We sell 200 V servo drives to builders of packaging and assembly machines, and want our own AC servo motor to sell with them.
Most motors that come back to us have a damaged cable or worn bearings.

1. Rating: 750 W at 3000 rpm; 2.39 N·m continuous, 7.16 N·m for 3 s; top speed 6000 rpm. No brake.
2. Our drive supplies 200 V three-phase, 5.4 A continuous and 16.9 A peak. The motor runs in 40 °C air, bolted to a metal machine, without a fan.
3. Built-in 17-bit absolute encoder on 5 V and RS-485. It keeps count of whole turns on a 3.6 V cell in the drive.
4. Mounting: 80 mm square flange, four 7 mm holes for M6 on a 90 mm circle, pilot 70 h7 and 3 mm high. The screws are tightened with a key from the motor's side.
5. Shaft: plain, 16 h6, tip 40 mm from the mounting face.
6. Shaft load: 392 N radially, 5 mm from the tip, with 147 N axially toward the motor. Bearing life 20,000 h at 3000 rpm.
7. Rotor inertia at most 1.0 kg·cm².
8. At most 130 mm long behind the mounting face and 2.6 kg. Only the power connection, without its cable, may leave the 80 mm square, up to 55 mm above the shaft axis.
9. IP55 with cables fitted, the shaft opening excepted.
10. Customers change either cable without opening the motor. Our bench changes bearings without disturbing the winding or its soldered joints.
11. 30,000 a year, at a factory cost of no more than 95 euro.
12. The maker is a small-motor factory. Its blanking presses are limited to 10 tonnes, and final assembly is by hand.

## Design

## What the ratings ask of shaft and bearings

The radial load acts 46 mm ahead of the front bearing's centre, and the bearings stand 69 mm apart. The front one carries 392 × 115 / 69 = 653 N and the rear one 261 N. With the axial load, the front bearing's equivalent load is about 670 N. A 6204, rated 12.8 kN, lasts (12,800 / 670)³ = 7,000 million turns, or 39,000 h at 3000 rpm. A 6203, at 9.56 kN, stays under 18,000 h, so the front journal is 20 mm. A 6201, at 6.8 kN, lasts 98,000 h at the rear.

The 16 mm shaft is nominally stressed most at its collar, 31.5 mm from the load: 392 × 31.5 / 402 mm³ = 31 MPa. At the circlip groove 23 MPa, times a notch factor of 5, makes 115 MPa; C45 steel endures some 220.

## Getting a key to the mounting screws

An M6 head on the 90 mm circle reaches in to 40 mm from the axis, so a plain square body would cover it. Behind the 8 mm ears the body is therefore a cross: 80 mm over the flats, arms 52 mm wide, and a waist of 39.8 mm radius. That leaves room for a stator 76 mm across.

The frame is 6063 extrusion. A die-cast tube 65 mm long would need about 65 × tan 1° = 1.1 mm of draft a side, and the wall over the flats is only 2 mm. Extrusion also brings the long holes for four M4 tie bolts, which clamp the flange, frame and rear bracket together. Those holes leave 0.84 mm of wall to the stator's bore.

## Torque from 5.4 A without outrunning 200 V

Ten poles in twelve slots give a winding factor of 0.933. Eight poles give 0.866 and 7% less torque, which the rating can't spare.

With a gap field near 1.1 T, a pole carries 1.1 × 0.0405 × 0.0385 / 5 = 0.343 mWb. Forty turns a tooth make 160 a phase, so the cold motor gives 3/√2 × 5 × 160 × 0.933 × 0.000343 = 0.543 N·m/A. Its voltage at 6000 rpm is 0.543 × 628 / √3, about 197 V. Forty-four turns would need 217 V.

With magnets at 115 °C the constant falls to about 0.476. That is 2.57 N·m at 5.4 A before losses, and an estimated 2.44 after them. Thirty-six turns would miss the rating.

The peak sets the length of the stator and rotor stacks. With 76 sheets the fully hot motor would reach an estimated 7.13 N·m, 0.03 short, so both have 77.

## A stator in twelve pieces

A whole ring has about 800 mm of cut edge. In 0.5 mm sheet at 350 MPa it takes 140 kN in one stroke, which is beyond a 10 tonne press. One tooth with its piece of yoke takes about 14 kN. An open segment can also be wound in neat layers, which the 2.5 mm slot mouths of a closed ring would prevent.

Each segment is a bonded stack of 77 sheets, 38.5 mm long, with film liners and PPS end insulators. A bead and groove join neighbouring segments, and the frame is shrunk on 0.1 mm tight. At working heat about 0.03 mm of that is left, so a dowel also keys the core. Epoxy fills the winding and carries heat to the frame.

A phase has about 17 m of 0.8 mm wire, or 0.59 ohm cold. Hot, the three phases lose about 75 W together. The winding is estimated at 145 °C, so the wire's enamel and the resin are class F or better. Plain PET film is usually rated for only 120 to 130 °C, so the slot liners' film is faced with aramid paper. Ordinary FR4 is usually rated for about 130 °C, so the winding board is of a class F laminate, rated for 155 °C, which costs more.

## Holding magnets on a light rotor

Ten magnets are bonded to flats on a laminated core. At 6000 rpm each pulls with 0.0093 × 0.0178 × 628² = 65 N, or 0.18 MPa over its bond. A stainless sleeve 0.2 mm thick guards them, riding on two aluminium balance rings, and the air gap is 0.5 mm. The magnets alone make 0.093 kg × (1.81 cm)² = 0.30 kg·cm² of inertia, so ten holes lighten the core.

## Letting the shaft grow

Between the bearings, aluminium outgrows steel by 69 × 11 × 10⁻⁶ × 80 = 0.06 mm when hot. Two fixed bearings would fight that. The front one is fixed by a shoulder, a circlip, the bearing cover and retaining compound. The rear one slides with 0.01 mm of play in a steel liner cast into the bracket, preloaded with 43 N by a wave washer.

## An encoder without its own bearings

A self-contained encoder adds two bearings and a coupling to every motor. The cost aim rules it out, so the code disc sits on a hub on the motor shaft. A moulded PPS base carries the LED and the board with the read head. A shim chosen for each motor sets the 0.5 mm optical gap.

The price is that the rear bearing's play reaches the disc. A reversing side load can move it 0.01 × 85/69 = 0.012 mm, some 17 counts at the 15.5 mm track. Whether that will do must be asked of the buyer.

## Cables that unplug, and seals

Fixed cables would be cheaper, but a damaged one would bring the motor back. Power enters through a four-pin socket on top, and signals through a seven-pin socket sunk in the rear face. Both cable plugs, not in the model yet, are to screw down. Inside, the 200 V leads have a walled duct apart from the encoder.

O-rings close both frame joints and the encoder base. A nitrile gasket closes the cover, and sponge lies under the sockets. The shaft collar runs with a 0.5 mm gap in the bearing cover and has no lip.

## Shapes that 30,000 a year pay for

- **Die casting, A380:** flange, rear bracket and bearing cover. The first two have drafted ribs, and their fitting faces are then turned; the cover is cast to size.
- **Blanking:** laminations and gaskets.
- **Moulding:** PPS for the insulators and encoder base, which sit nearest the heat; PBT for cover, sockets and lead plug.
- **Turning:** shaft, liner, hub and balance rings. Journals and output end are ground between centres.
- **Bought:** bearings, magnets, O-rings, screws and optical parts.

## Assembly and service

1. Wind the segments, close the ring, solder on the winding board, shrink on the frame and pour the resin.
2. Build the rotor, press it into the front bearing in the flange, and fit the circlip and bearing cover.
3. Pass the stator over the rotor, then the bracket over the upright lead plug, and tighten the tie bolts.
4. Fit the encoder base, shim, hub, disc and board.
5. Close the cover, plug in the power socket and teach the zero electrically.

For service the power socket comes out first. A loop in the signal wires then lets the cover lift 35 mm. With the earth lug unscrewed, the lead plug passes through base and bracket, so the winding's joints stay untouched.

## Check against the brief

- **Continuous torque:** 2.44 N·m estimated against 2.39; to be tested.
- **Peak torque:** 7.13 × 77/76 = 7.22 N·m estimated when fully hot, against 7.16. About 7.3 is expected with magnets at 105 °C. The hot estimate has under 1% in hand, so the peak must be measured fully hot. In 3 s the copper gains up to 750 × 3 / 89 = 25 K, to 170 °C. Class F's 155 °C is a limit for lasting heat, so what such short peaks cost the insulation in life is to be tested.
- **6000 rpm:** about 197 V cold leaves little in hand, before the winding's drop under load, which must be worked out; to be tested.
- **Fanless in 40 °C air:** to be tested at the estimated 145 °C, the winding board included. Slot liners of plain PET and a board of ordinary FR4 would miss it; the aramid facing and the class F laminate are there for this heat. The motor relies on the machine drawing heat through the flange. There is no winding thermometer.
- **Encoder:** 17-bit read head and wires are drawn; chips for turn count, RS-485 and 3.3 V aren't yet, and must be added; the board's circuit and the accuracy are to be tested.
- **Flange, pilot, shaft and key access:** met: 7 mm holes on 90 mm, pilot 69.98 × 3 mm (h7), shaft 15.99 mm (h6), tip at 40 mm, screw heads 0.2 mm clear.
- **Shaft load and life:** met for fatigue, at 39,000 h against 20,000 in the harder-loaded bearing; grease life to be tested.
- **Inertia:** 0.84 kg·cm² estimated; to be tested.
- **Size:** met, at 115 mm long of 130, 80 mm square, and 49.6 mm of 55 to the power socket's top.
- **Mass:** 2.3 kg estimated, within 2.6; to be weighed.
- **IP55:** to be tested.
- **Cable change:** open until the cables' plugs are drawn.
- **Bearing change:** met for the winding (10 mm lead plug through 11 mm holes). The front bearing's bond must be released at 150 °C, the LED's two leads unsoldered from the encoder board, the disc's centring checked and the zero taught again.
- **Cost:** not costed; the sum against 95 euro is due before release. The shared bearings, extruded frame and near-net castings serve it.
- **Presses and hand assembly:** presses met, as the largest cut, the rotor sheet, takes 273 × 0.5 × 350 = 48 kN of 98. Keyed parts suit hand work, to be shown in a trial build.

The housing's thinnest walls are the 0.84 mm beside the tie-bolt holes and 0.8 mm outside the bolt heads. Both make room for the stator but stay open: their stress from shrink fit and bolts must be worked out before release.

design.py (build123d, millimetres) builds the pieces and their assembly, and ends with product, the parts list, where each made piece names the folder of its shop programs. Its other words: bodies: what moves as one, the first standing still; joins: how the copies of a body hold; joints: a tree, each at 0 in the pose drawn; cables: drawn only; order: each copy with the way it comes from, and how far; show: about six seconds of the product at work; stands: false if it is held, hung or bolted down; mounted: what a wall, door or bench holds; in_place: wound, tied or threaded where it sits; carries: the load of its use; yearly: how many are made in a year; spec: the ratings, loads, sizes and flows of such a product; drives: what moves each axis; tools: tool points with their payload. Part 1 of 3:

FILE: design.py
"""AC servo motor, 750 W, 200 V, 3000 rpm, 80 mm flange, with a 17-bit absolute encoder and no brake.

Motor coordinates: z runs rearwards along the shaft from the mounting face, y is up, and x points to the right as seen from the rear.
"""

import math

from build123d import *


# Body
SQUARE, SQUARE_R = 80, 8
ARM, ARM_R = 52, 1.5  # behind the ears the body is a cross with arms of this width
WAIST, WAIST_FILLET = 39.8, 2.5  # radius between the arms, clear of the M6 mounting screws
FLANGE_L, FRAME_L, BRACKET_L, BASE_L, COVER_L = 14, 65, 10, 7.8, 17
GASKET_T, GASKET_GAP = 1.5, 1.2  # free and squeezed
SPONGE_T = 2  # the sockets' gaskets, free; they are squeezed to the same gap
BRACKET_Z = FLANGE_L + FRAME_L
BASE_Z = BRACKET_Z + BRACKET_L
COVER_Z = BASE_Z + BASE_L + GASKET_GAP
STOCK, DRAFT, CORE_DRAFT, MOULD_DRAFT = 0.5, 1.5, 3, 1
NOSE, LEAD_IN = 0.4, 0.5  # inside corners of turned faces; chamfers

# Mounting face of the 80 mm servo frame: four 7 mm holes for M6 on a 90 mm circle; pilot 70 h7 and shaft 16 h6 to ISO 286
EAR_T, EAR_FILLET, SPOT_D, SPOT_DEPTH = 8, 2, 10.5, 0.2
MOUNT_CIRCLE, MOUNT_D, MOUNT_CHAMFER = 90, 7, 0.3
PILOT_D, PILOT_H = 69.98, 3
RECESS_D, RECESS_Z = 66.4, 4
SHAFT_D, SHAFT_OUT, COLLAR_OUT = 15.99, 40, 3.5
CENTRE_D, CENTRE_DEPTH, CENTRE_MOUTH = 1.6, 3, 2.8

# Bearing cover
CAP_D, CAP_T, CAP_HOLE_D = 66, 1.5, 21
CAP_RISE, CAP_FOOT_D, CAP_TOP_D, CAP_ROOM_D = 2.8, 48.6, 46.6, 41
CAP_SCREW_R, CAP_SCREW_ANGLES = 29, (90, 210, 330)

# Bearings (bore, inner ring, inside of the outer ring, outside, width) and their seats
FRONT_BEARING, REAR_BEARING = (20, 28.6, 29.2, 47, 14), (12, 18.4, 19, 32, 10)
REAR_BEARING_Z, SEAT_PLAY, SLIDING_PLAY = 75, 0.02, 0.01  # the front outer ring is bonded in its play; the rear one slides in a steel liner
STEEL_LINER_D, ANCHOR_W, ANCHOR_DEPTH = 35, 3, 0.4  # the liner is cast in, and the metal runs into a groove round it
SEAT_K5, GRIND_RELIEF = 0.01, 0.2
SHOULDER_D, SHOULDER_T, FRONT_BOSS_D, REAR_BOSS_D = 41, 1.5, 54, 40
CLIP_GROOVE_D, CLIP_GROOVE_W, CLIP_T = 19, 1.3, 1.2  # DIN 471, 20 mm
WAVE_OD, WAVE_ID, WAVE_T, WAVE_GAP, WAVE_PRELOAD = 31.6, 26.6, 0.4, 1.2, 0.8  # 54 N/mm, so 43 N

# Frame joints
FRONT_BORE_D, STATOR_D, EXTRUDED_BORE_D = 75, 76, 74.2
SPIGOT_L, SPIGOT_PLAY, SPIGOT_ID, REAR_SPIGOT_ID = 3.5, 0.03, 70, 72
SEAL_CORD, SEAL_GROOVE_W, SEAL_GROOVE_DEPTH, SEAL_GROOVE_AT = 1, 1.4, 0.78, 0.8
FRONT_SEAL_D, REAR_SEAL_D, SEAL_STRETCH = 73, 74, 0.5
WEB_T, RIB_T, BOSS_D = 3, 2.4, 6.4
TIE_AT, TIE_HOLE_D, TIE_L, TIE_SEAT, TIE_HEAD_D = (-21.2, 35.2), 4.5, 75, 3.5, 7.6  # M4 clearance to ISO 273, medium; the heads have more room than the shanks
TIE_THREAD, TIE_DRILL = 8, 9.5
TIP_HOLE_D, CORNER_CORE_D = 4.1, 4.3  # cored for the tips of the cover's screws, and to lighten the flange's free corners
M3_THREAD, M3_DRILL, M3_CLEAR, M2_CLEAR = 7.5, 9, 3.4, 2.4

# Rear bracket
SLOT_W, SLOT_L, SLOT_DEPTH = 24, 7, 1.5  # shallow slot in its top
COVER_SCREW_AT, COVER_THREAD = (21, 35), 6
BRACKET_DRAFT = 1  # leaves 0.8 of wall beside the tie bolts' heads
BASE_PILOT_D, BASE_PILOT_H, BRACKET_HOLE_D = 20, 1.5, 15
INNER_CIRCLE_R, BASE_SCREW_ANGLES, EARTH_ANGLE, BUSH_ANGLE, PEG_ANGLE = 27, (30, 150, 270), 90, 118, 330
PEG_D, PEG_L = 3, 2.5  # a peg on the encoder base clocks it
BUSH_HOLE_D, BUSH_GRIP, BUSH_D, BUSH_L, BUSH_BEAD_L, BUSH_NOSE_L = 11, 0.4, 10.4, 12.5, 2, 1.4  # the hole lets the lead plug through
LUG_T, LUG_REACH, LUG_H, LUG_ANGLE, LOCK_WASHER = 0.6, 5.5, 4, 203, (6, 3.2, 0.5)  # earth lug

# Stator: 12 segments, 40 turns a tooth
TEETH, SHEET_T, SHEETS, CORE_Z = 12, 0.5, 77, 28
CORE_L = SHEETS * SHEET_T  # stacked to this length within 0.25, varnish included, by adding or dropping sheets
STATOR_BORE_D, SHRINK_FIT = 41, 0.1  # 0.03 of the fit is left with the frame at 115 C and the core at 125 C
TOOTH_W, YOKE_Y, SHOE_Y, SHOE_W = 6.5, 33.5, 22.1, 8.2  # short shoes: little flux leaks from tip to tip, so the teeth bear the peak current
BEAD_D, BEAD_R, BEAD_PLAY = 1.4, 36.3, 0.04
DOWEL_D, DOWEL_L, DOWEL_Z, KEYWAY_PLAY = 2, 4, 62, 0.1  # a dowel in the frame's underside runs in a keyway of the core, and clocks it
FILM_T, FILM_BEND, LINER_YOKE_X, LINER_LIP_X, LINER_END_PLAY = 0.2, 0.3, 8.5, 5.5, 0.25
END_SHEETS, SKIRT_T, SKIRT_L, SKIRT_PLAY, SKIRT_YOKE_X, SKIRT_LIP_X = 5, 0.8, 2.4, 0.05, 7.7, 5  # the insulators' skirts run 2.15 under the liners
GUIDE_T, OUTER_GUIDE_W, OUTER_GUIDE_H, INNER_GUIDE_T, INNER_GUIDE_W, INNER_GUIDE_H = 1.2, 16.4, 7.5, 1, 10.6, 6
WINDOW_W, INSULATOR_R = 4.2, 37.2
WIRE_D, ENAMELLED_D, WIRE_PITCH, FIRST_LAYER_X, FIRST_ROW_Y, RIDE_OVER = 0.8, 0.83, 0.84, 3.87, 32.88, 0.65  # the coil is drawn over its enamel
BOARD_T, RING_BOARD_OD, RING_BOARD_ID, TAIL_HOLE_D, TAIL_OUT = 1.6, 69.6, 43, 1.1, 0.7
RING_BOARD_Z = CORE_Z + CORE_L + OUTER_GUIDE_H
RESIN_CAP_D, RESIN_CAP_T, RESIN_LEDGE = 71.2, 1.5, 0.3  # the board lies wholly in resin, inside the bracket's spigot, with 1.4 of room behind
LEAD_D, LEAD_HOLE_D, LEAD_PAD_SPREAD = 1.8, 1.5, 3.4

# Rotor: 10 poles
POLES, ROTOR_D, SLEEVE_T, GLUE = 10, 40, 0.2, 0.03
MAGNET_W, MAGNET_T, MAGNET_PLAY, NIB_H = 9.8, 3.5, 0.1, 1.4
MAGNET_BOND, SLEEVE_GAP = 0.05, 0.13  # glue under and over a magnet; a magnet 0.05 thick on a flat 0.02 high leaves 0.06 under the sleeve
MAGNET_R, RING_R = ROTOR_D / 2 - SLEEVE_T - SLEEVE_GAP, ROTOR_D / 2 - SLEEVE_T - GLUE  # the sleeve rides on the balance rings
FLAT_R = MAGNET_R - MAGNET_T - MAGNET_BOND
CORE_SEAT_D, KNURL_BLANK_D, KNURL_PRESS = 22, 21.99, 0.08  # the seat is turned to slide; only the crests that the knurl raises stand over the core's bore
RING_T, RING_CHAMFER, FRONT_RING_BORE, RING_PRESS = 3, 0.4, 22.5, 0.05  # the front ring passes clear over the knurl
CORE_HOLE_D, CORE_HOLE_R = 2.6, 13.6  # under the middle of each pole, to keep the inertia low
SLEEVE_L = CORE_L + 2 * RING_T - 1
FRONT_SHOULDER_D, REAR_SHOULDER_D = 25, 16
STUB_D, STUB_Z, SHAFT_END_Z, REAR_CENTRE_MOUTH = 7.99, 85.5, 92, 5.3  # centre hole DIN 332-D M3

# Encoder
HUB_D, HUB_BORE_D, HUB_BORE_L, HUB_WEB, HUB_FLANGE_D, HUB_FLANGE_T, HUB_HEAD_D = 13, 8, 6.5, 1.5, 22, 2.5, 6.4
SHIM = (14, 8, 0.5)  # DIN 988; chosen for each motor from 0.1 to 0.9 in steps of 0.05, it sets the optical gap
HUB_Z = STUB_Z + SHIM[2] + HUB_BORE_L
DISC_PLAY, DISC_LAND, DISC_BED = 0.2, 0.6, 0.1  # a dry gap in the disc's bore, the land that it lies on, and the depth of its elastic glue
DISC_D, DISC_BORE_D, DISC_T, DISC_Z, TRACK_R = 36, 16, 1, 96, 15.5
COUNT_MAGNET = (13, 7, 2)
LED_D, LED_H, GRATING, ARRAY, OPTICAL_GAP = 4.7, 3.4, (4, 6, 0.5), (5, 7, 1.2), 0.5
BOARD_Z = DISC_Z + DISC_T + OPTICAL_GAP + GRATING[2] + ARRAY[2]
BOARD_D, POST_R, POST_ANGLES, POST_D = 51, 22.3, (60, 180, 300), 6
BOARD_HOLE_D, BASE_PILOT_PLAY = 2.7, 0.1
GUIDE_PIN_R, GUIDE_PIN_ANGLES, GUIDE_HOLE_D, GUIDE_PIN_PLAY, GUIDE_PIN_H, GUIDE_POST_D = 21.3, (30, 210), 2.1, 0.1, 3, 4  # two pins set the read head over the tracks
LED_PAD_R, LED_LEAD_PITCH, LED_LEAD_D, LED_HOLE_D, LED_LEAD_Z, LED_LEAD_OUT = 23.4, 2.54, 0.6, 0.9, 1, 0.8
LED_NOTCH_W, LED_RIB_L, LED_RIB_H = 4, 3, 6
HEADER, HEADER_AT, HEADER_PITCH, PLUG, PLUG_GRIP = (12, 4, 4.25), (-3, 3.5), 1.25, (10, 5.5, 2.8), 0.03
INSERT_D, INSERT_L, INSERT_HOLE_L = 3, 3, 3.9

# Encoder base and cover
WALL, FLOOR_T = 2.2, 2.4
WALL_ROOT_R, RIB_ROOT_R, ROOM_CORNER_R = WALL / 2, WALL / 4, 1.6  # inside corners of the cover
BASE_SQUARE, BASE_ARM, BASE_WAIST, COVER_ARM = 79.2, 51, 39.3, 52.4
RELIEF_Z, RELIEF_R = 8, 3.5
SHIELD_ID, SHIELD_T, TUBE_D, EARTH_WINDOW_D = 39, 1.6, 9.8, 8.4
PAD_R = 2.9  # pads round the cover's screws limit the gasket's squeeze
BASE_SEAL, BASE_GROOVE_W, BASE_GROOVE_DEPTH, GASKET_W = (68, 1.5), 2.1, 1.15, 3.1

# Duct: the 200 V leads have a room of their own, where a wall of the base and one of the cover lap over each other
DUCT_ANGLES, DUCT_R, DUCT_WALL, DUCT_PLAY, DUCT_LAP, DUCT_DRAFT = (80, 137), 21.1, 1.8, 0.1, 6, 0.6
DUCT_ROOM = 2 * DUCT_WALL + DUCT_PLAY + 0.5  # the board and the light shield keep this far off
DUCT_TAPER, DUCT_WEB_Y = 0.2, 20  # what draft takes off each side of the cover's wall at the rim, and where its web begins

# Power socket, on top: U, V, W and earth. The cable's plug is screwed down on the shroud's rim, into two M2 inserts
POWER_AT = (-13.5, 8)  # x, and z on the cover
POWER_FOOT, POWER_SHROUD, POWER_WALL, MOUTH_CHAMFER = (21, 15.2, 2.2), (17, 12.2, 6.2), 1.3, 0.55
POWER_SCREW_AT, POWER_RELIEF_R, POWER_BOSS_AT, PLUG_BOSS_R = (-8.3, 5), 2.2, (5.8, 4.3), 2.7
POWER_PIN_R, POWER_PIN_ANGLES, POWER_NECK_R, POWER_NECK_L = 3, (90, 270, 180, 0), 1.55, 2.5
POWER_PAD_T, STOP_D = 4.9, 4
POWER_SCREW_SEAT, POWER_FLOOR_Z = 1.6, 1.2
POWER_PIN, POWER_PIN_Z = (1.5, 2.1, 0.8, 7, 7.6), -1.6  # diameter, collar, its height, mating end, tail; moulded in
EARTH_AHEAD = 1  # the earth pin makes first and breaks last

# Lead plug: it carries the crimped ends of the four leads, lies in a fork of the base, and takes the power pins' tails
LEAD_PLUG_D, LEAD_PLUG_FLAT, LEAD_PLUG_HEAD, LEAD_PLUG_BODY, LEAD_PLUG_Y = 10, 4.1, 2.5, 7, 34.5
FUNNEL_D, FUNNEL_L, FORK_T, FORK_PRONG, FORK_H, FORK_PLAY = 2.8, 0.8, 2.5, 1.6, 17, 0.25
CONTACT_D, CONTACT_BARB, CONTACT_GRIP, CONTACT_BORE_L, CRIMP_L = 2.2, 0.18, 0.04, 4.6, 3.6
CONTACT_L = LEAD_PLUG_HEAD + LEAD_PLUG_BODY - FUNNEL_L

# Encoder socket, sunk in the rear face: 5 V, 0 V, battery pair, data pair and shield; its plug is screwed down in the same way
SIGNAL_AT, SIGNAL_RECESS = (4, -14), (34.4, 14.6, 6)
SIGNAL_FOOT, SIGNAL_BODY, SIGNAL_WALL, SIGNAL_SCREW_X, SIGNAL_BOSS_X = (33.4, 13.2, 1.6), (13.8, 8.4), 1.5, 14.2, 9  # 0.6 beside the foot takes its gate's vestige
SIGNAL_NECK, SIGNAL_SUNK, SIGNAL_FLOOR, SIGNAL_PITCH = (13, 7.6), 2.5, 2, 2.4
SIGNAL_PIN, SIGNAL_PIN_Z, CUP_D, CUP_BORE_D, CUP_DEPTH = (0.8, 1.7, 0.4, 5.2, 3), -1.7, 1.3, 0.7, 2  # its tail is a solder cup for the wire's stripped end

# Wiring: a loop in the signal wires lets the cover be lifted 35 mm, to reach the board and its plug
WIRE_BEND = 3.1  # least radius, in diameters
SIGNAL_WIRE_D, SIGNAL_LOOP_X, FAN_L, LEAD_RISE = 0.8, 22, 6, 1.8


def tan(degrees):
    return math.tan(math.radians(degrees))


def polar(r, degrees):
    return r * math.cos(math.radians(degrees)), r * math.sin(math.radians(degrees))


def turned(point, degrees):
    return polar(math.hypot(*point), math.degrees(math.atan2(point[1], point[0])) + degrees)


def shifted(point, by):
    return point[0] + by[0], point[1] + by[1]


def pinwheel(point):
    return [turned(point, 90 * k) for k in range(4)]


MOUNT_HOLES = pinwheel(polar(MOUNT_CIRCLE / 2, 45))
TIE_HOLES, COVER_HOLES = pinwheel(TIE_AT), pinwheel(COVER_SCREW_AT)
CAP_HOLES = [polar(CAP_SCREW_R, a) for a in CAP_SCREW_ANGLES]
BASE_HOLES = [polar(INNER_CIRCLE_R, a) for a in BASE_SCREW_ANGLES]
POSTS = [polar(POST_R, a) for a in POST_ANGLES]
EARTH_AT, BUSH_AT = polar(INNER_CIRCLE_R, EARTH_ANGLE), polar(INNER_CIRCLE_R, BUSH_ANGLE)
PEG_AT, GUIDE_PINS = polar(INNER_CIRCLE_R, PEG_ANGLE), [polar(GUIDE_PIN_R, a) for a in GUIDE_PIN_ANGLES]
BUSH_LEADS = [polar(LEAD_PAD_SPREAD, BUSH_ANGLE - 120 * k) for k in (1, 2, 3)]  # U, V, W
LEAD_PADS = [shifted(BUSH_AT, hole) for hole in BUSH_LEADS]
LED_PADS = [(LED_PAD_R, side * LED_LEAD_PITCH / 2) for side in (1, -1)]
CONTACTS = [polar(POWER_PIN_R, a) for a in POWER_PIN_ANGLES]  # U, V, W, earth
POWER_PINS = [(*place, POWER_PIN_Z + EARTH_AHEAD * (k == 3)) for k, place in enumerate(CONTACTS)]
POWER_SCREWS, POWER_BOSSES = ([place, turned(place, 180)] for place in (POWER_SCREW_AT, POWER_BOSS_AT))
SIGNAL_PINS = [(SIGNAL_PITCH * x, SIGNAL_PITCH * y) for y, row in ((0.5, (-1, 0, 1)), (-0.5, (1.5, 0.5, -0.5, -1.5))) for x in row]
SIGNAL_SCREWS, SIGNAL_BOSSES = ([(x, 0), (-x, 0)] for x in (SIGNAL_SCREW_X, SIGNAL_BOSS_X))
POWER_TOP, SIGNAL_TOP = POWER_FOOT[2] + POWER_SHROUD[2], SIGNAL_RECESS[2] - GASKET_GAP
POWER_SEAT = Plane((POWER_AT[0], SQUARE / 2, POWER_AT[1]), x_dir=(1, 0, 0), z_dir=(0, 1, 0))
LEAD_PLUG_SEAT = Plane((POWER_AT[0], LEAD_PLUG_Y, COVER_Z + POWER_AT[1]), x_dir=(1, 0, 0), z_dir=(0, 1, 0))
SIGNAL_SEAT = Plane.XY.offset(COVER_L - SIGNAL_RECESS[2]).shift_origin((*SIGNAL_AT, COVER_L - SIGNAL_RECESS[2]))
FRONT_SEAT_END = RECESS_Z + FRONT_BEARING[4]
REAR_SEAT_END = REAR_BEARING_Z + REAR_BEARING[4] + WAVE_GAP - BRACKET_Z
ON_FLOOR, HANGING = (Align.CENTER, Align.CENTER, Align.MIN), (Align.CENTER, Align.CENTER, Align.MAX)


# Sketches that several pieces share


def level(z):
    return Plane.XY.offset(z)


def outline(points, plane=Plane.XY):
    """A polygon; a third number rounds that corner."""
    with BuildSketch() as flat:
        Polygon(*[p[:2] for p in points], align=None)
        for x, y, radius in (p for p in points if len(p) == 3):
            fillet(flat.vertices().sort_by_distance((x, y, 0))[0], radius)
    face = flat.face()
    return plane * (face if face.normal_at().Z > 0 else -face)


def half_section(points):
    """Points (r, z) to revolve about the axis."""
    return outline(points, Plane.XZ)


def box_sketch(size, radius, at=(0, 0)):
    with BuildSketch() as sketch:
        with Locations(at):
            RectangleRounded(size[0], size[1], radius)
    return sketch.sketch


def cross(square, arm, waist, corner=ARM_R):
    """The body's section: four arms on a round waist."""
    with BuildSketch() as section:
        RectangleRounded(square, arm, corner)
        RectangleRounded(arm, square, corner)
        Circle(waist)
        fillet([v for v in section.vertices() if abs(math.hypot(v.X, v.Y) - waist) < 0.01], WAIST_FILLET)
    return section.sketch


def kinked(vertex, face):
    """A corner of a face, not a tangent joint."""
    ways = [e.tangent_at(Vector(vertex)) for e in face.edges() if any((Vector(v) - Vector(vertex)).length < 1e-5 for v in e.vertices())]
    return len(ways) == 2 and ways[0].cross(ways[1]).length > 0.05


def rounded(sketch, radius):
    """Rounds the corners of a sketch."""
    return Sketch([f.fillet_2d(radius, [v for v in f.vertices() if kinked(v, f)]) for f in sketch.faces()])


def drafted(sketch, plane, depth, angle, edge=0):
    """A sketch drawn out of a plane with draft, toward -z of the plane if depth is negative; edge rounds the far end."""
    way = plane.z_dir * math.copysign(1, depth)
    along, solids = Axis(plane.origin, way), []
    for face in (plane * sketch).faces():
        solid = Solid.extrude(face, way * abs(depth))
        solid = solid.draft(solid.faces().sort_by(along)[1:-1], Plane(plane.origin, z_dir=way), angle)
        solids.append(solid.fillet(edge, solid.faces().sort_by(along)[-1].edges()) if edge else solid)
    return solids


def cone(d, z, depth, draft):
    """A drafted boss or core pin that is d across at z, and narrows over depth."""
    return revolve_tool([(0, z), (d / 2, z), (d / 2 - abs(depth) * tan(draft), z + depth), (0, z + depth)])


def revolve_tool(points):
    return Solid.revolve(half_section(points), 360, Axis.Z)


def tapped_hole(d, pitch, z, thread, drill):
    """A blind thread that starts at z: plain at its major diameter, then the tap drill and its point."""
    way, core = math.copysign(1, thread), (d - pitch) / 2
    return revolve_tool([(0, z), (d / 2, z), (d / 2, z + thread), (core, z + thread), (core, z + drill), (0, z + drill + way * core / tan(70))])


def spigot(bore):
    """A turned spigot for the frame's bore, from its end to the seating face, as (r, height)."""
    r = (bore - SPIGOT_PLAY) / 2
    return [(r - LEAD_IN, SPIGOT_L), (r, SPIGOT_L - LEAD_IN), (r, 0), (SQUARE * 0.7, 0)]


def seal_groove(bore):
    """The groove for the spigot's O-ring, as (r, height)."""
    root, far = bore / 2 - SEAL_GROOVE_DEPTH, SEAL_GROOVE_AT + SEAL_GROOVE_W
    return [(root, SEAL_GROOVE_AT), (bore / 2, SEAL_GROOVE_AT), (bore / 2, far), (root, far)]


def web_pockets(boss_d, ribs, bosses):
    """The pockets between a bearing boss and the spigot, parted by ribs (angle, width) and screw bosses."""
    with BuildSketch() as pockets:
        Circle(SPIGOT_ID / 2 - 0.2)
        Circle(boss_d / 2 + 0.2, mode=Mode.SUBTRACT)
        for angle, width in ribs:
            Rectangle(SQUARE, width, rotation=angle, align=(Align.MIN, Align.CENTER), mode=Mode.SUBTRACT)
        for place in bosses:
            with Locations(place):
                Circle(BOSS_D / 2, mode=Mode.SUBTRACT)
    return rounded(pockets.sketch, 1.6)


# Flange

FRONT_SEAT_R = (FRONT_BEARING[3] + SEAT_PLAY) / 2
FLANGE_FACE = [(RECESS_D / 2, -PILOT_H), (PILOT_D / 2 - LEAD_IN, -PILOT_H), (PILOT_D / 2, LEAD_IN - PILOT_H), (PILOT_D / 2, 0, NOSE), (SQUARE * 0.7, 0)]
FLANGE_BORE = [(RECESS_D / 2 + 0.3, -PILOT_H), (RECESS_D / 2, 0.3 - PILOT_H), (RECESS_D / 2, RECESS_Z, NOSE), (FRONT_SEAT_R + LEAD_IN, RECESS_Z),
               (FRONT_SEAT_R, RECESS_Z + LEAD_IN), (FRONT_SEAT_R, FRONT_SEAT_END, NOSE), (SHOULDER_D / 2 - 1, FRONT_SEAT_END)]
FLANGE_SPIGOT = [(r, FLANGE_L + h) for r, h in spigot(FRONT_BORE_D)]
FLANGE_GROOVE = [(r, FLANGE_L + h) for r, h in seal_groove(FRONT_BORE_D)]


def corner_recess():
    """What leaves room for a mounting screw and its key behind one ear."""
    with BuildSketch() as corner:
        with Locations((ARM / 2 - 0.3, ARM / 2 - 0.3)):
            Rectangle(ARM / 2, ARM / 2, align=Align.MIN)
        Circle(WAIST - 0.3, mode=Mode.SUBTRACT)
    top = FLANGE_L + 2 * STOCK
    return drafted(rounded(corner.sketch, WAIST_FILLET), level(top), EAR_T - top, DRAFT, EAR_FILLET)[0]


def flange_casting():
    face, back, spigot_end, boss_end = -STOCK, FLANGE_L + STOCK, FLANGE_L + SPIGOT_L, FRONT_SEAT_END + SHOULDER_T
    seat, rib_top = FRONT_BEARING[3] / 2, FLANGE_L + 2
    with BuildPart() as casting:
        with BuildSketch(level(face)):
            RectangleRounded(SQUARE, SQUARE, SQUARE_R)
        extrude(amount=back - face, taper=DRAFT)
        with PolarLocations(0, 4):
            add(corner_recess(), mode=Mode.SUBTRACT)
        skin = [f for f in casting.faces() if f.bounding_box().min.Z < 0 < f.bounding_box().max.Z]
        fillet([e for f in skin for e in f.edges() if e.bounding_box().min.Z > EAR_T - 0.1 and e.bounding_box().min.Z < back - 0.1], ARM_R)
        # Pilot, spigot and bearing boss
        pilot = PILOT_D / 2 + STOCK
        revolve(half_section([(0, face - PILOT_H), (pilot - 0.1, face - PILOT_H), (pilot + 0.1, face, 0.8), (pilot + 2, face), (pilot + 2, 0), (0, 0)]))
        rough = FRONT_BORE_D / 2 + STOCK + 0.1
        revolve(half_section([(0, FLANGE_L), (rough + 0.7, FLANGE_L), (rough + 0.7, back), (rough, back, 0.6), (rough - (spigot_end - back) * tan(CORE_DRAFT), spigot_end), (0, spigot_end)]))
        revolve(half_section([(0, rib_top), (SPIGOT_ID / 2, rib_top), (SPIGOT_ID / 2 + 0.1, spigot_end), (0, spigot_end)]), mode=Mode.SUBTRACT)
        add(cone(FRONT_BOSS_D, rib_top, boss_end - rib_top, CORE_DRAFT))
        # Recess and bearing bore
        revolve(half_section([(0, face - PILOT_H), (RECESS_D / 2 - 0.4, face - PILOT_H), (RECESS_D / 2 - 0.75, RECESS_Z - STOCK, 0.8), (seat - 0.35, RECESS_Z - STOCK, 0.8),
                              (seat - 0.8, FRONT_SEAT_END - STOCK, 0.8), (SHOULDER_D / 2, FRONT_SEAT_END - STOCK), (SHOULDER_D / 2 - 0.1, boss_end), (0, boss_end)]), mode=Mode.SUBTRACT)
        # Pockets between three plain ribs and three that take the cover's screws
        ribs = [(a, BOSS_D) for a in CAP_SCREW_ANGLES] + [(a + 60, RIB_T) for a in CAP_SCREW_ANGLES]
        add(drafted(web_pockets(FRONT_BOSS_D, ribs, []), level(rib_top), RECESS_Z + WEB_T - rib_top, CORE_DRAFT, 0.8), mode=Mode.SUBTRACT)
        # Cored holes: mounting holes, leads for the tie bolts' threads, and the four corners beside them
        with Locations(*MOUNT_HOLES):
            add(cone(MOUNT_D - 0.5, EAR_T, face - EAR_T, 2), mode=Mode.SUBTRACT)
        with Locations(*TIE_HOLES):
            add(cone(3.1, back, -TIE_THREAD, 2), mode=Mode.SUBTRACT)
        with Locations(*pinwheel((-TIE_AT[0], TIE_AT[1]))):
            add(cone(CORNER_CORE_D, back, WEB_T - back, CORE_DRAFT), mode=Mode.SUBTRACT)
    return casting.part


def make_flange():
    far, front, rear = SQUARE * 0.7, -PILOT_H - 1, FLANGE_L + SPIGOT_L + 1
    with BuildPart() as flange:
        add(flange_casting())
        revolve(half_section([(RECESS_D / 2 - 2, front), (RECESS_D / 2 - 2, -PILOT_H), *FLANGE_FACE[1:], (far, front)]), mode=Mode.SUBTRACT)
        revolve(half_section([(SHOULDER_D / 2 - 1, -PILOT_H), *FLANGE_BORE]), mode=Mode.SUBTRACT)
        revolve(half_section([(FLANGE_SPIGOT[0][0], rear), *FLANGE_SPIGOT, (far, rear)]), mode=Mode.SUBTRACT)
        revolve(half_section(FLANGE_GROOVE), mode=Mode.SUBTRACT)
        with Locations(*MOUNT_HOLES):
            revolve_hole = [(0, 0), (MOUNT_D / 2 + MOUNT_CHAMFER, 0), (MOUNT_D / 2, MOUNT_CHAMFER), (MOUNT_D / 2, EAR_T - SPOT_DEPTH), (SPOT_D / 2, EAR_T - SPOT_DEPTH), (SPOT_D / 2, rear), (0, rear)]
            add(revolve_tool(revolve_hole), mode=Mode.SUBTRACT)
        with Locations(*CAP_HOLES):
            add(tapped_hole(3, 0.5, RECESS_Z, M3_THREAD, M3_DRILL), mode=Mode.SUBTRACT)
        with Locations(*TIE_HOLES):
            add(tapped_hole(4, 0.7, FLANGE_L, -TIE_THREAD, -TIE_DRILL), mode=Mode.SUBTRACT)
    return flange.part


def make_bearing_cover():
    """Its flat back lies on z = 0, where it backs the front bearing's outer ring."""
    top = -CAP_T - CAP_RISE
    with BuildPart() as cover:
        revolve(half_section([(CAP_D / 2, 0), (CAP_D / 2 - 0.05, -CAP_T, 0.3), (CAP_FOOT_D / 2, -CAP_T, 0.8), (CAP_TOP_D / 2, top, 2.4), (CAP_HOLE_D / 2, top), (CAP_HOLE_D / 2 + 0.1, top + CAP_T),
                              (CAP_ROOM_D / 2 - 0.3, top + CAP_T, 1.2), (CAP_ROOM_D / 2, 0)]))
        with Locations(*CAP_HOLES):
            add(cone(M3_CLEAR + 0.15, 0, -CAP_T, CORE_DRAFT), mode=Mode.SUBTRACT)
    return cover.part


# Frame

STATOR_SHOULDER = CORE_Z - FLANGE_L
FRAME_BORE = [(STATOR_D / 2 + LEAD_IN, FRAME_L), (STATOR_D / 2, FRAME_L - 1), (STATOR_D / 2, STATOR_SHOULDER), (FRONT_BORE_D / 2, STATOR_SHOULDER),
              (FRONT_BORE_D / 2, 0.7), (FRONT_BORE_D / 2 + 0.3, 0)]
DOWEL_SEAT = Plane((0, -SQUARE / 2, DOWEL_Z - FLANGE_L), x_dir=(1, 0, 0), z_dir=(0, 1, 0))


def frame_section():
    with BuildSketch() as section:
        add(cross(SQUARE, ARM, WAIST))
        Circle(EXTRUDED_BORE_D / 2, mode=Mode.SUBTRACT)
        with Locations(*TIE_HOLES, *pinwheel((-TIE_AT[0], TIE_AT[1]))):
            Circle(TIE_HOLE_D / 2, mode=Mode.SUBTRACT)
    return section.sketch


def make_frame():
    with BuildPart() as frame:
        extrude(frame_section(), FRAME_L)
        revolve(half_section([(0, FRAME_L), *FRAME_BORE, (0, 0)]), mode=Mode.SUBTRACT)
        with Locations(DOWEL_SEAT):
            Cylinder(DOWEL_D / 2, DOWEL_L, align=ON_FLOOR, mode=Mode.SUBTRACT)
    return frame.part


# Rear bracket

REAR_BOSS_END = REAR_BEARING_Z - BRACKET_Z - 0.5
REAR_SEAT_R = (REAR_BEARING[3] + SLIDING_PLAY) / 2
STEEL_LINER_L = REAR_SEAT_END - STOCK - REAR_BOSS_END
BRACKET_SPIGOT = [(r, -h) for r, h in spigot(STATOR_D)]
BRACKET_GROOVE = [(r, -h) for r, h in seal_groove(STATOR_D)]
BRACKET_BORE = [(REAR_SEAT_R + LEAD_IN, REAR_BOSS_END), (REAR_SEAT_R, REAR_BOSS_END + LEAD_IN), (REAR_SEAT_R, REAR_SEAT_END, NOSE), (BRACKET_HOLE_D / 2 - 1, REAR_SEAT_END)]
BRACKET_BACK = [(BASE_PILOT_D / 2 - LEAD_IN, BRACKET_L + BASE_PILOT_H), (BASE_PILOT_D / 2, BRACKET_L + BASE_PILOT_H - LEAD_IN), (BASE_PILOT_D / 2, BRACKET_L, NOSE), (SQUARE * 0.7, BRACKET_L)]


def make_bearing_liner():
    """Steel grows with the bearing, so the sliding seat keeps its play when hot, and doesn't wear."""
    # It is cast in with stock in its bore, and bored in one chucking with the bracket's spigot; it is drawn and turned to its finished size
    outside, near, far = STEEL_LINER_D / 2, (STEEL_LINER_L - ANCHOR_W) / 2, (STEEL_LINER_L + ANCHOR_W) / 2
    with BuildPart() as liner:
        revolve(half_section([(REAR_SEAT_R + LEAD_IN, 0), (outside, 0), (outside, near), (outside - ANCHOR_DEPTH, near), (outside - ANCHOR_DEPTH, far), (outside, far),
                              (outside, STEEL_LINER_L), (REAR_SEAT_R, STEEL_LINER_L), (REAR_SEAT_R, LEAD_IN)]))
    return liner.part


def bracket_casting():
    face, back, pilot_end = -STOCK, BRACKET_L + STOCK, BRACKET_L + BASE_PILOT_H
    with BuildPart() as casting:
        add(drafted(cross(SQUARE, ARM, WAIST), level(face), back - face, BRACKET_DRAFT))
        # Spigot, bearing boss and the pilot for the encoder base
        revolve(half_section([(REAR_SPIGOT_ID / 2, face), (STATOR_D / 2 + STOCK + 0.1, face), (STATOR_D / 2 + STOCK - 0.1, -SPIGOT_L), (REAR_SPIGOT_ID / 2 + 0.2, -SPIGOT_L)]))
        add(cone(REAR_BOSS_D, face, REAR_BOSS_END - face, CORE_DRAFT))
        add(cone(BASE_PILOT_D + 2 * STOCK, back, pilot_end - back, CORE_DRAFT))
        revolve(half_section([(0, REAR_BOSS_END), (REAR_SEAT_R + LEAD_IN, REAR_BOSS_END), (REAR_SEAT_R + LEAD_IN, REAR_SEAT_END - STOCK), (BRACKET_HOLE_D / 2 + 0.25, REAR_SEAT_END - STOCK),
                              (BRACKET_HOLE_D / 2, pilot_end), (0, pilot_end)]), mode=Mode.SUBTRACT)
        with Locations(level(REAR_BOSS_END)):
            add(make_bearing_liner(), mode=Mode.SUBTRACT)
        # Ribbed pockets, with bosses for the encoder base and the earth screw
        ribs = [(30 + 60 * k, RIB_T) for k in range(6)]
        add(drafted(web_pockets(REAR_BOSS_D, ribs, [*BASE_HOLES, EARTH_AT, PEG_AT]), level(face), BRACKET_L - WEB_T - face, CORE_DRAFT, 0.8), mode=Mode.SUBTRACT)
        with BuildSketch() as slot:
            with Locations((0, SQUARE / 2)):
                RectangleRounded(SLOT_W, 2 * SLOT_DEPTH, 0.8)
        add(drafted(slot.sketch, level(back), -SLOT_L - STOCK, DRAFT), mode=Mode.SUBTRACT)
        # Cored holes for the tips of the cover's screws, the lead bush (with a funnel) and the tie bolts
        with Locations(*COVER_HOLES):
            add(cone(TIP_HOLE_D, face, BRACKET_L - COVER_THREAD - face, CORE_DRAFT), mode=Mode.SUBTRACT)
        with Locations(BUSH_AT):
            r, floor = BUSH_HOLE_D / 2, BRACKET_L - WEB_T
            add(revolve_tool([(0, floor - 1), (r + 0.6, floor - 1), (r + 0.5, floor), (r - 0.25, floor + 1), (r - 0.4, back), (0, back)]), mode=Mode.SUBTRACT)
        with Locations(*TIE_HOLES):
            add(cone(TIE_HEAD_D - 0.6, back, TIE_SEAT + STOCK - back, 2), mode=Mode.SUBTRACT)
            add(cone(TIE_HOLE_D - 0.5, TIE_SEAT + STOCK, face - TIE_SEAT - STOCK, CORE_DRAFT), mode=Mode.SUBTRACT)
    return casting.part


def make_rear_bracket():
    far, front, rear = SQUARE * 0.7, -SPIGOT_L - 1, BRACKET_L + BASE_PILOT_H + 1
    with BuildPart() as bracket:
        add(bracket_casting())
        revolve(half_section([(BRACKET_SPIGOT[0][0], front), *BRACKET_SPIGOT, (far, front)]), mode=Mode.SUBTRACT)
        revolve(half_section(BRACKET_GROOVE), mode=Mode.SUBTRACT)
        revolve(half_section([(BRACKET_BORE[-1][0], REAR_BOSS_END), *BRACKET_BORE]), mode=Mode.SUBTRACT)
        revolve(half_section([(BRACKET_BACK[0][0], rear), *BRACKET_BACK, (far, rear)]), mode=Mode.SUBTRACT)
        with Locations(level(BRACKET_L)):
            with Locations(*TIE_HOLES):
                CounterBoreHole(TIE_HOLE_D / 2, TIE_HEAD_D / 2, BRACKET_L - TIE_SEAT, BRACKET_L)
            with Locations(*COVER_HOLES):
                Hole(1.5, COVER_THREAD)
            with Locations(BUSH_AT):
                Hole(BUSH_HOLE_D / 2, WEB_T)
            with Locations(PEG_AT):
                Hole(PEG_D / 2, PEG_L + 1)
        with Locations(*BASE_HOLES, EARTH_AT):
            add(tapped_hole(3, 0.5, BRACKET_L, 1 - M3_THREAD, 1 - M3_DRILL), mode=Mode.SUBTRACT)
    return bracket.part


def make_lead_bush():
    """Stands on the resin and holds the three phase leads upright; the bracket's hole slides over its bead, which keeps the motor's air in."""
    r, bead, nose = BUSH_D / 2, (BUSH_HOLE_D + BUSH_GRIP) / 2, BUSH_L - BUSH_NOSE_L
    with BuildPart() as bush:
        revolve(half_section([(0, 0), (r - 0.1, 0), (r, nose - BUSH_BEAD_L - 0.5), (bead, nose - BUSH_BEAD_L), (bead, nose), (r - 0.2, BUSH_L), (0, BUSH_L)]))
        with Locations(*BUSH_LEADS):
            Hole(LEAD_D / 2)
    return bush.part


# Stator: a segment is drawn about the motor's axis with its tooth along +y

HALF_TOOTH = 180 / TEETH
SADDLE_R, COIL_TOP_Y, COIL_FOOT_Y = TOOTH_W / 2 + FILM_T, YOKE_Y - FILM_T, SHOE_Y + FILM_T
LINER_L = CORE_L - 2 * LINER_END_PLAY


def keyway():
    return box_sketch((DOWEL_D + KEYWAY_PLAY, DOWEL_L), 0.3, (0, (SQUARE - DOWEL_L) / 2 - 2 * KEYWAY_PLAY))


def segment_outline(wider=0):
    """wider opens both slots all round, for the insulator's skirt."""
    r, bend, x, shoe, yoke = (STATOR_D + SHRINK_FIT) / 2, FILM_T + FILM_BEND, TOOTH_W / 2 - wider, SHOE_Y - wider, YOKE_Y + wider
    side = [(SHOE_W / 2, STATOR_BORE_D / 2 - 2), (SHOE_W / 2, shoe, 0.3), (x, shoe, bend), (x, yoke, bend),
            *[(SKIRT_YOKE_X + 0.2, yoke, 0.3)] * bool(wider), (YOKE_Y * tan(HALF_TOOTH), YOKE_Y), (SQUARE / 2 * tan(HALF_TOOTH), SQUARE / 2)]
    with BuildSketch() as segment:
        add(outline(side + [(-p[0], *p[1:]) for p in reversed(side)]))
        Circle(r, mode=Mode.INTERSECT)
        Circle(STATOR_BORE_D / 2, mode=Mode.SUBTRACT)
        add(keyway(), mode=Mode.SUBTRACT)
        with Locations(polar(BEAD_R, 90 + HALF_TOOTH)):
            Circle(BEAD_D / 2)
        with Locations(polar(BEAD_R, 90 - HALF_TOOTH)):
            Circle((BEAD_D + BEAD_PLAY) / 2, mode=Mode.SUBTRACT)
    return segment.sketch


def make_stator_lamination():
    with BuildPart() as lamination:
        extrude(segment_outline(), SHEET_T)
    return lamination.part


def make_end_lamination():
    with BuildPart() as lamination:
        extrude(segment_outline(SKIRT_T + SKIRT_PLAY), SHEET_T)
    return lamination.part


def liner_section():
    x, outer = TOOTH_W / 2, FILM_T + FILM_BEND
    return outline([(LINER_LIP_X, SHOE_Y), (x, SHOE_Y, outer), (x, YOKE_Y, outer), (LINER_YOKE_X, YOKE_Y), (LINER_YOKE_X, COIL_TOP_Y),
                    (SADDLE_R, COIL_TOP_Y, FILM_BEND), (SADDLE_R, COIL_FOOT_Y, FILM_BEND), (LINER_LIP_X, COIL_FOOT_Y)])


def make_slot_liner():
    with BuildPart() as liner:
        extrude(liner_section(), LINER_L)
    return liner.part


def skirt_section():
    x, bend = TOOTH_W / 2, FILM_T + FILM_BEND
    return outline([(SKIRT_LIP_X, SHOE_Y), (x, SHOE_Y, bend), (x, YOKE_Y, bend), (SKIRT_YOKE_X, YOKE_Y), (SKIRT_YOKE_X, YOKE_Y + SKIRT_T),
                    (x - SKIRT_T, YOKE_Y + SKIRT_T, bend + SKIRT_T), (x - SKIRT_T, SHOE_Y - SKIRT_T, bend + SKIRT_T), (SKIRT_LIP_X, SHOE_Y - SKIRT_T)])


def make_insulator():
    """Stands on an end of the segment: a saddle with a window under the coil's end, between two wire guides, and a skirt in each slot."""
    with BuildPart() as insulator:
        with BuildSketch(Plane.XZ.offset(-COIL_TOP_Y - 0.5)):
            Circle(SADDLE_R)
            split(bisect_by=Plane.XZ, keep=Keep.BOTTOM)
        extrude(amount=COIL_TOP_Y - COIL_FOOT_Y + 1)
        with BuildSketch() as window:
            with Locations((0, (COIL_TOP_Y + COIL_FOOT_Y) / 2)):
                RectangleRounded(WINDOW_W, COIL_TOP_Y - COIL_FOOT_Y - 1, 0.6)
        add(drafted(window.sketch, level(SADDLE_R), -SADDLE_R, MOULD_DRAFT), mode=Mode.SUBTRACT)
        for y, thickness, width, height in ((COIL_TOP_Y + GUIDE_T / 2, GUIDE_T, OUTER_GUIDE_W, OUTER_GUIDE_H), (COIL_FOOT_Y - INNER_GUIDE_T / 2, INNER_GUIDE_T, INNER_GUIDE_W, INNER_GUIDE_H)):
            add(drafted(box_sketch((width, thickness), 0.3, (0, y)), level(0), height, 0.6))
        # Foot on the yoke, with a notch that lets the frame's dowel pass
        end, notch = (OUTER_GUIDE_W - 1) / 2, (DOWEL_D + 1) / 2
        half = [(end, COIL_TOP_Y + GUIDE_T / 2, 0.4), *[(x, math.sqrt(INSULATOR_R ** 2 - x ** 2), 0.4) for x in (end, notch)], (notch, SQUARE / 2 - DOWEL_L - 0.5, 0.4)]
        add(drafted(outline(half + [(-x, y, r) for x, y, r in reversed(half)]), level(0), GUIDE_T, MOULD_DRAFT))
        # The skirts cover the core's edges and locate the insulator
        skirt = extrude(skirt_section(), -SKIRT_L)
        mirror(skirt, Plane.YZ)
    return insulator.part


def coil_runs():
    """The straight runs of wire in the two slots, in the order of winding, as (x, y, how far the bend after it rides over)."""
    turns = ([(0, 0, row) for row in range(12)] + [(0, 1, 12)] + [(1, 1, row) for row in range(11, 1, -1)] + [(1, 2, 1)]
             + [(2, 2, row) for row in range(2, 11)] + [(3, 3, row) for row in range(7, 0, -1)])
    runs = []
    for (left, right, row), following in zip(turns, turns[1:] + turns[-1:]):
        y = FIRST_ROW_Y - row * WIRE_PITCH
        runs += [(-FIRST_LAYER_X - left * WIRE_PITCH, y, 0), (FIRST_LAYER_X + right * WIRE_PITCH, y, RIDE_OVER * (abs(following[2] - row) > 1))]
    return runs


def coil_stations():
    """Where each straight run starts and ends; both tails rise through the winding board."""
    runs, tail = coil_runs(), CORE_L + OUTER_GUIDE_H + BOARD_T + TAIL_OUT
    ends = [tail] + [CORE_L + run[2] if k % 2 else 0 for k, run in enumerate(runs[:-1])] + [tail]
    return [(Vector(x, y, ends[k]), Vector(x, y, ends[k + 1])) for k, (x, y, _) in enumerate(runs)]


def make_coil():
    stations = coil_stations()
    with BuildPart() as coil:
        with BuildLine() as wire:
            for (start, end), following in zip(stations, stations[1:]):
                Line(start, end)
                TangentArc(end, following[0], tangent=end - start)
            Line(*stations[-1])
        with BuildSketch(Plane(stations[0][0], z_dir=(0, 0, -1))):
            Circle(ENAMELLED_D / 2)
        sweep(path=wire.wire())
    return coil.part


COIL_TAILS = [[turned(run[:2], k * 360 / TEETH) for run in (coil_runs()[0], coil_runs()[-1])] for k in range(TEETH)]


def make_winding_board():
    with BuildPart() as board:
        with BuildSketch():
            Circle(RING_BOARD_OD / 2)
            Circle(RING_BOARD_ID / 2, mode=Mode.SUBTRACT)
            with Locations(*[tail for tails in COIL_TAILS for tail in tails]):
                Circle(TAIL_HOLE_D / 2, mode=Mode.SUBTRACT)
            with Locations(*LEAD_PADS):
                Circle(LEAD_HOLE_D / 2, mode=Mode.SUBTRACT)
        extrude(amount=BOARD_T)
    return board.part


def wound_tooth():
    """The room that one segment takes in the resin, with its liners, insulators and coil."""
    runs, margin = coil_runs(), WIRE_D / 2 + 0.05
    with BuildPart() as tooth:
        extrude(segment_outline(), CORE_L)
        with BuildSketch():
            with Locations((0, (COIL_TOP_Y + YOKE_Y) / 2)):
                Rectangle(2 * LINER_YOKE_X, FILM_T)
            with Locations((0, (COIL_FOOT_Y + SHOE_Y) / 2)):
                Rectangle(2 * LINER_LIP_X, FILM_T)
        extrude(amount=CORE_L)
        for layer, foot, rise in ((1, COIL_FOOT_Y, 0), (2, FIRST_ROW_Y - 10 * WIRE_PITCH - margin, RIDE_OVER + 0.5), (3, FIRST_ROW_Y - 8.2 * WIRE_PITCH - margin, RIDE_OVER - 0.15)):
            r = FIRST_LAYER_X + layer * WIRE_PITCH + margin
            with BuildSketch(Plane.XZ.offset(-COIL_TOP_Y)):
                with Locations((0, (CORE_L + rise) / 2)):
                    SlotCenterToCenter(CORE_L + rise, 2 * r, rotation=90)
            extrude(amount=COIL_TOP_Y - foot)
        with Locations(*[(x, y, CORE_L) for x, y, _ in (runs[0], runs[-1])]):
            Cylinder(TAIL_HOLE_D / 2, OUTER_GUIDE_H + BOARD_T + TAIL_OUT + 0.05, align=ON_FLOOR)
        with Locations(Pos(0, 0, CORE_L), Rot(0, 180, 0)):
            add(make_insulator())
    return tooth.part


def make_potting():
    """Epoxy round both ends of the winding, through the slots, and over the winding board with the roots of its leads."""
    front, board, bore = -OUTER_GUIDE_H - 0.5, CORE_L + OUTER_GUIDE_H, STATOR_BORE_D / 2 + 0.1
    rear, ledge = board + BOARD_T, board + RESIN_LEDGE
    with BuildPart() as potting:
        revolve(half_section([(bore, front), (FRONT_BORE_D / 2, front), (FRONT_BORE_D / 2, 0), (YOKE_Y + 1.5, 0), (YOKE_Y + 1.5, CORE_L), (STATOR_D / 2, CORE_L),
                              (STATOR_D / 2, ledge), (RESIN_CAP_D / 2, ledge), (RESIN_CAP_D / 2, rear + RESIN_CAP_T), (bore, rear + RESIN_CAP_T)]))
        with Locations(level(board)):
            add(ring(RING_BOARD_OD, RING_BOARD_ID, BOARD_T), mode=Mode.SUBTRACT)
        with Locations(*[(*pad, rear) for pad in LEAD_PADS]):
            Cylinder(LEAD_D / 2 + 0.1, RESIN_CAP_T, align=ON_FLOOR, mode=Mode.SUBTRACT)
        tooth = wound_tooth()
        with PolarLocations(0, TEETH):
            add(tooth, mode=Mode.SUBTRACT)
    return potting.part


# Rotor

SEAT_END_Z = CORE_Z + CORE_L + RING_T
JOURNAL_R, REAR_JOURNAL_R = (FRONT_BEARING[0] + SEAT_K5) / 2, (REAR_BEARING[0] + SEAT_K5) / 2
CREST_R, RING_SEAT_R = (CORE_SEAT_D + KNURL_PRESS) / 2, (FRONT_RING_BORE + RING_PRESS) / 2
SHAFT_FRONT = [(SHAFT_D / 2 - LEAD_IN, -SHAFT_OUT), (SHAFT_D / 2, LEAD_IN - SHAFT_OUT), (SHAFT_D / 2, -COLLAR_OUT, 0.8), (JOURNAL_R - LEAD_IN, -COLLAR_OUT), (JOURNAL_R, LEAD_IN - COLLAR_OUT),
               (JOURNAL_R, FRONT_SEAT_END), (FRONT_SHOULDER_D / 2 - 0.3, FRONT_SEAT_END), (FRONT_SHOULDER_D / 2, FRONT_SEAT_END + 0.3), (FRONT_SHOULDER_D / 2, CORE_Z - RING_T)]
SHAFT_REAR = [(STUB_D / 2 - LEAD_IN, SHAFT_END_Z), (STUB_D / 2, SHAFT_END_Z - LEAD_IN), (STUB_D / 2, STUB_Z), (REAR_JOURNAL_R - LEAD_IN, STUB_Z), (REAR_JOURNAL_R, STUB_Z - LEAD_IN),
              (REAR_JOURNAL_R, REAR_BEARING_Z), (REAR_SHOULDER_D / 2 - 0.3, REAR_BEARING_Z), (REAR_SHOULDER_D / 2, REAR_BEARING_Z - 0.3), (REAR_SHOULDER_D / 2, SEAT_END_Z + 1.5, NOSE),
              (CREST_R - LEAD_IN, SEAT_END_Z + 1.5), (CREST_R, SEAT_END_Z + 0.3), (CREST_R, CORE_Z - 0.1), (RING_SEAT_R, CORE_Z - 0.6), (RING_SEAT_R, CORE_Z - RING_T, NOSE),
              (FRONT_SHOULDER_D / 2, CORE_Z - RING_T)]

SHAFT_GROOVES = [(CLIP_GROOVE_D / 2, RECESS_Z - CLIP_GROOVE_W), (JOURNAL_R - GRIND_RELIEF, FRONT_SEAT_END - CLIP_GROOVE_W),
                 (REAR_JOURNAL_R - GRIND_RELIEF, REAR_BEARING_Z), (STUB_D / 2 - GRIND_RELIEF, STUB_Z)]  # circlip, and the wheel's run-outs


def make_shaft():
    """The seat of the rotor core is drawn over its knurl; the output end, both journals and the encoder's stub are ground between centres."""
    tip, cone_depth = -SHAFT_OUT, (CENTRE_MOUTH - CENTRE_D) / 2 / tan(30)
    with BuildPart() as shaft:
        revolve(half_section([(0, tip), *SHAFT_FRONT, *SHAFT_REAR[-2::-1], (0, SHAFT_END_Z)]))
        for r, z in SHAFT_GROOVES:
            revolve(half_section([(r, z), (r + 1, z), (r + 1, z + CLIP_GROOVE_W), (r, z + CLIP_GROOVE_W)]), mode=Mode.SUBTRACT)
        revolve(half_section([(0, tip), (CENTRE_MOUTH / 2, tip), (CENTRE_D / 2, tip + cone_depth), (CENTRE_D / 2, tip + CENTRE_DEPTH), (0, tip + CENTRE_DEPTH + CENTRE_D / 2 / tan(59))]), mode=Mode.SUBTRACT)
        add(tapped_hole(3, 0.5, SHAFT_END_Z, -M3_THREAD, -M3_DRILL), mode=Mode.SUBTRACT)
        revolve(half_section([(0, SHAFT_END_Z), (REAR_CENTRE_MOUTH / 2, SHAFT_END_Z), (0, SHAFT_END_Z - REAR_CENTRE_MOUTH / 2 / tan(30))]), mode=Mode.SUBTRACT)
    return shaft.part


def rotor_outline():
    """Ten flats for the magnets, with a nib between each two."""
    with BuildSketch() as core:
        Circle(FLAT_R + NIB_H)
        with PolarLocations(FLAT_R, POLES):
            Rectangle(MAGNET_T, MAGNET_W + MAGNET_PLAY, align=(Align.MIN, Align.CENTER), mode=Mode.SUBTRACT)
    return core.sketch


def make_rotor_lamination():
    with BuildPart() as lamination:
        extrude(rotor_outline(), SHEET_T)
        Hole(CORE_SEAT_D / 2)
        with PolarLocations(CORE_HOLE_R, POLES):
            Hole(CORE_HOLE_D / 2)
    return lamination.part


def make_magnet():
    with BuildPart() as magnet:
        with BuildSketch():
            with Locations((FLAT_R + MAGNET_BOND, 0)):
                Rectangle(MAGNET_T + 1, MAGNET_W, align=(Align.MIN, Align.CENTER))
            Circle(MAGNET_R, mode=Mode.INTERSECT)
        extrude(amount=CORE_L)
        chamfer(magnet.edges().filter_by(Axis.Z), 0.2)
    return magnet.part


def make_magnet_adhesive():
    """Epoxy under, between and over the magnets, from the core out to the sleeve."""
    with BuildPart() as adhesive:
        with BuildSketch():
            Circle(ROTOR_D / 2 - SLEEVE_T)
            add(rotor_outline(), mode=Mode.SUBTRACT)
        extrude(amount=CORE_L)
        with PolarLocations(0, POLES):
            add(make_magnet(), mode=Mode.SUBTRACT)
    return adhesive.part


def ring(outside, inside, height):
    with BuildPart() as part:
        Cylinder(outside / 2, height, align=ON_FLOOR)
        Hole(inside / 2)
    return part.part


def make_balance_ring(bore=CORE_SEAT_D):
    with BuildPart() as part:
        add(ring(2 * RING_R, bore, RING_T))
        chamfer(part.edges().filter_by(GeomType.CIRCLE), RING_CHAMFER)
    return part.part


def make_front_balance_ring():
    return make_balance_ring(FRONT_RING_BORE)


def make_magnet_sleeve():
    return ring(ROTOR_D, ROTOR_D - 2 * SLEEVE_T, SLEEVE_L)


# Encoder: the hub's origin is the floor of its bore; its sleeve bears on the shim, and the floor stays clear of the shaft's end

HUB_DISC_Z = DISC_Z - HUB_Z
HUB_END, HUB_BED_Z, HUB_SPIGOT_R, HUB_LAND_R = HUB_DISC_Z + DISC_T, HUB_DISC_Z - DISC_BED, DISC_BORE_D / 2 - DISC_PLAY, DISC_BORE_D / 2 + DISC_LAND
HUB_FRONT = [(HUB_D / 2 - 0.3, -HUB_BORE_L), (HUB_D / 2, 0.3 - HUB_BORE_L), (HUB_D / 2, HUB_DISC_Z - HUB_FLANGE_T, NOSE), (HUB_FLANGE_D / 2, HUB_DISC_Z - HUB_FLANGE_T), (HUB_FLANGE_D / 2, HUB_BED_Z)]
HUB_REAR = [(HUB_SPIGOT_R - 0.3, HUB_END), (HUB_SPIGOT_R, HUB_END - 0.3), (HUB_SPIGOT_R, HUB_DISC_Z), (HUB_LAND_R, HUB_DISC_Z), (HUB_LAND_R + 0.3, HUB_BED_Z), (HUB_FLANGE_D / 2, HUB_BED_Z)]
HUB_BORE = [(HUB_BORE_D / 2 + 0.3, -HUB_BORE_L), (HUB_BORE_D / 2, 0.3 - HUB_BORE_L), (HUB_BORE_D / 2, 0), (M3_CLEAR / 2, 0)]
HUB_POCKET = [(COUNT_MAGNET[0] / 2 + GLUE, HUB_END), (COUNT_MAGNET[0] / 2 + GLUE, HUB_END - COUNT_MAGNET[2]), (HUB_HEAD_D / 2, HUB_END - COUNT_MAGNET[2]), (HUB_HEAD_D / 2, HUB_WEB), (M3_CLEAR / 2, HUB_WEB)]


def make_encoder_hub():
    with BuildPart() as hub:
        revolve(half_section([*HUB_FRONT, *HUB_REAR[-2::-1], *HUB_POCKET, *HUB_BORE[::-1]]))
    return hub.part


def inner_room(square, arm, waist, wall, tube_d, blend=True):
    """The body's section less a wall and the four tubes of the cover's screws; without blend, only the tubes are round."""
    flat, side, slant = square / 2 - wall, arm / 2 - wall, (waist - wall) * math.sqrt(2)
    x, y = (v - tube_d / 2 for v in COVER_SCREW_AT)
    corner, waist_fillet = ([1], [WAIST_FILLET]) if blend else ([], [])
    quarter = [(flat, side, *corner), (slant - side, side, *waist_fillet), (slant - y, y, *corner), (x, y, tube_d / 2 - 0.8), (x, flat, *corner)]
    return outline([(*turned(p[:2], 90 * k), *p[2:]) for k in range(4) for p in quarter])


def screw_corner(r):
    """The corner of an arm, out from a cover screw."""
    with BuildSketch() as corner:
        with Locations((COVER_SCREW_AT[0] - r, COVER_SCREW_AT[1] - r)):
            RectangleRounded(20, 20, r, align=Align.MIN)
    return corner.sketch


def gasket_room(r):
    """All but the four corners that the cover's screws clamp."""
    with BuildSketch() as room:
        Rectangle(2 * SQUARE, 2 * SQUARE)
        with PolarLocations(0, 4):
            add(screw_corner(r), mode=Mode.SUBTRACT)
    return room.sketch


def lead_window():
    """Lets the lead plug and the earth lug through the base's floor."""
    with BuildSketch() as window:
        SlotArc(CenterArc((0, 0), INNER_CIRCLE_R, EARTH_ANGLE, BUSH_ANGLE - EARTH_ANGLE, mode=Mode.PRIVATE), EARTH_WINDOW_D)
        with Locations(BUSH_AT):
            Circle(BUSH_HOLE_D / 2)
    return window.sketch


def duct(out):
    """The power leads' room, a sector outside the light shield; out grows it toward the encoder."""
    first, last = DUCT_ANGLES
    apex = polar(-out / math.sin(math.radians((last - first) / 2)), (first + last) / 2)
    with BuildSketch() as sector:
        Polygon(apex, *[shifted(apex, polar(SQUARE, a)) for a in DUCT_ANGLES], align=None)
        Circle(DUCT_R - out, mode=Mode.SUBTRACT)
    return rounded(sector.sketch, 1.5 + out)


def duct_wall(out, within):
    with BuildSketch() as wall:
        add(duct(out + DUCT_WALL))
        add(duct(out), mode=Mode.SUBTRACT)
        add(within, mode=Mode.INTERSECT)
    return wall.sketch


def fork_notch():
    """A vee for the lead plug's two flats, between prongs that flare out."""
    side, point, top = LEAD_PLUG_D / 2 + FORK_PLAY, (LEAD_PLUG_FLAT + FORK_PLAY) * math.sqrt(2), COVER_Z + POWER_AT[1] - BASE_Z - FLOOR_T - FORK_H
    flank = [(side, point - side), (side + 0.05, top + LEAD_IN), (side + LEAD_IN, top), (side + LEAD_IN, top - 1)]
    return outline([(0, point, 1), *flank, *[(-x, y) for x, y in reversed(flank)]], Plane(LEAD_PLUG_SEAT.origin - (0, 0, BASE_Z), LEAD_PLUG_SEAT.x_dir, LEAD_PLUG_SEAT.z_dir))


def guide_pin(narrower):
    r = (GUIDE_HOLE_D - GUIDE_PIN_PLAY) / 2
    with BuildPart() as pin:
        revolve(half_section([(0, 0), (r, 0), (r, BOARD_T), (r - 0.4, GUIDE_PIN_H), (0, GUIDE_PIN_H)]))
        Box(2 * r - narrower, 3 * r, GUIDE_PIN_H, align=ON_FLOOR, mode=Mode.INTERSECT)
    return pin.part
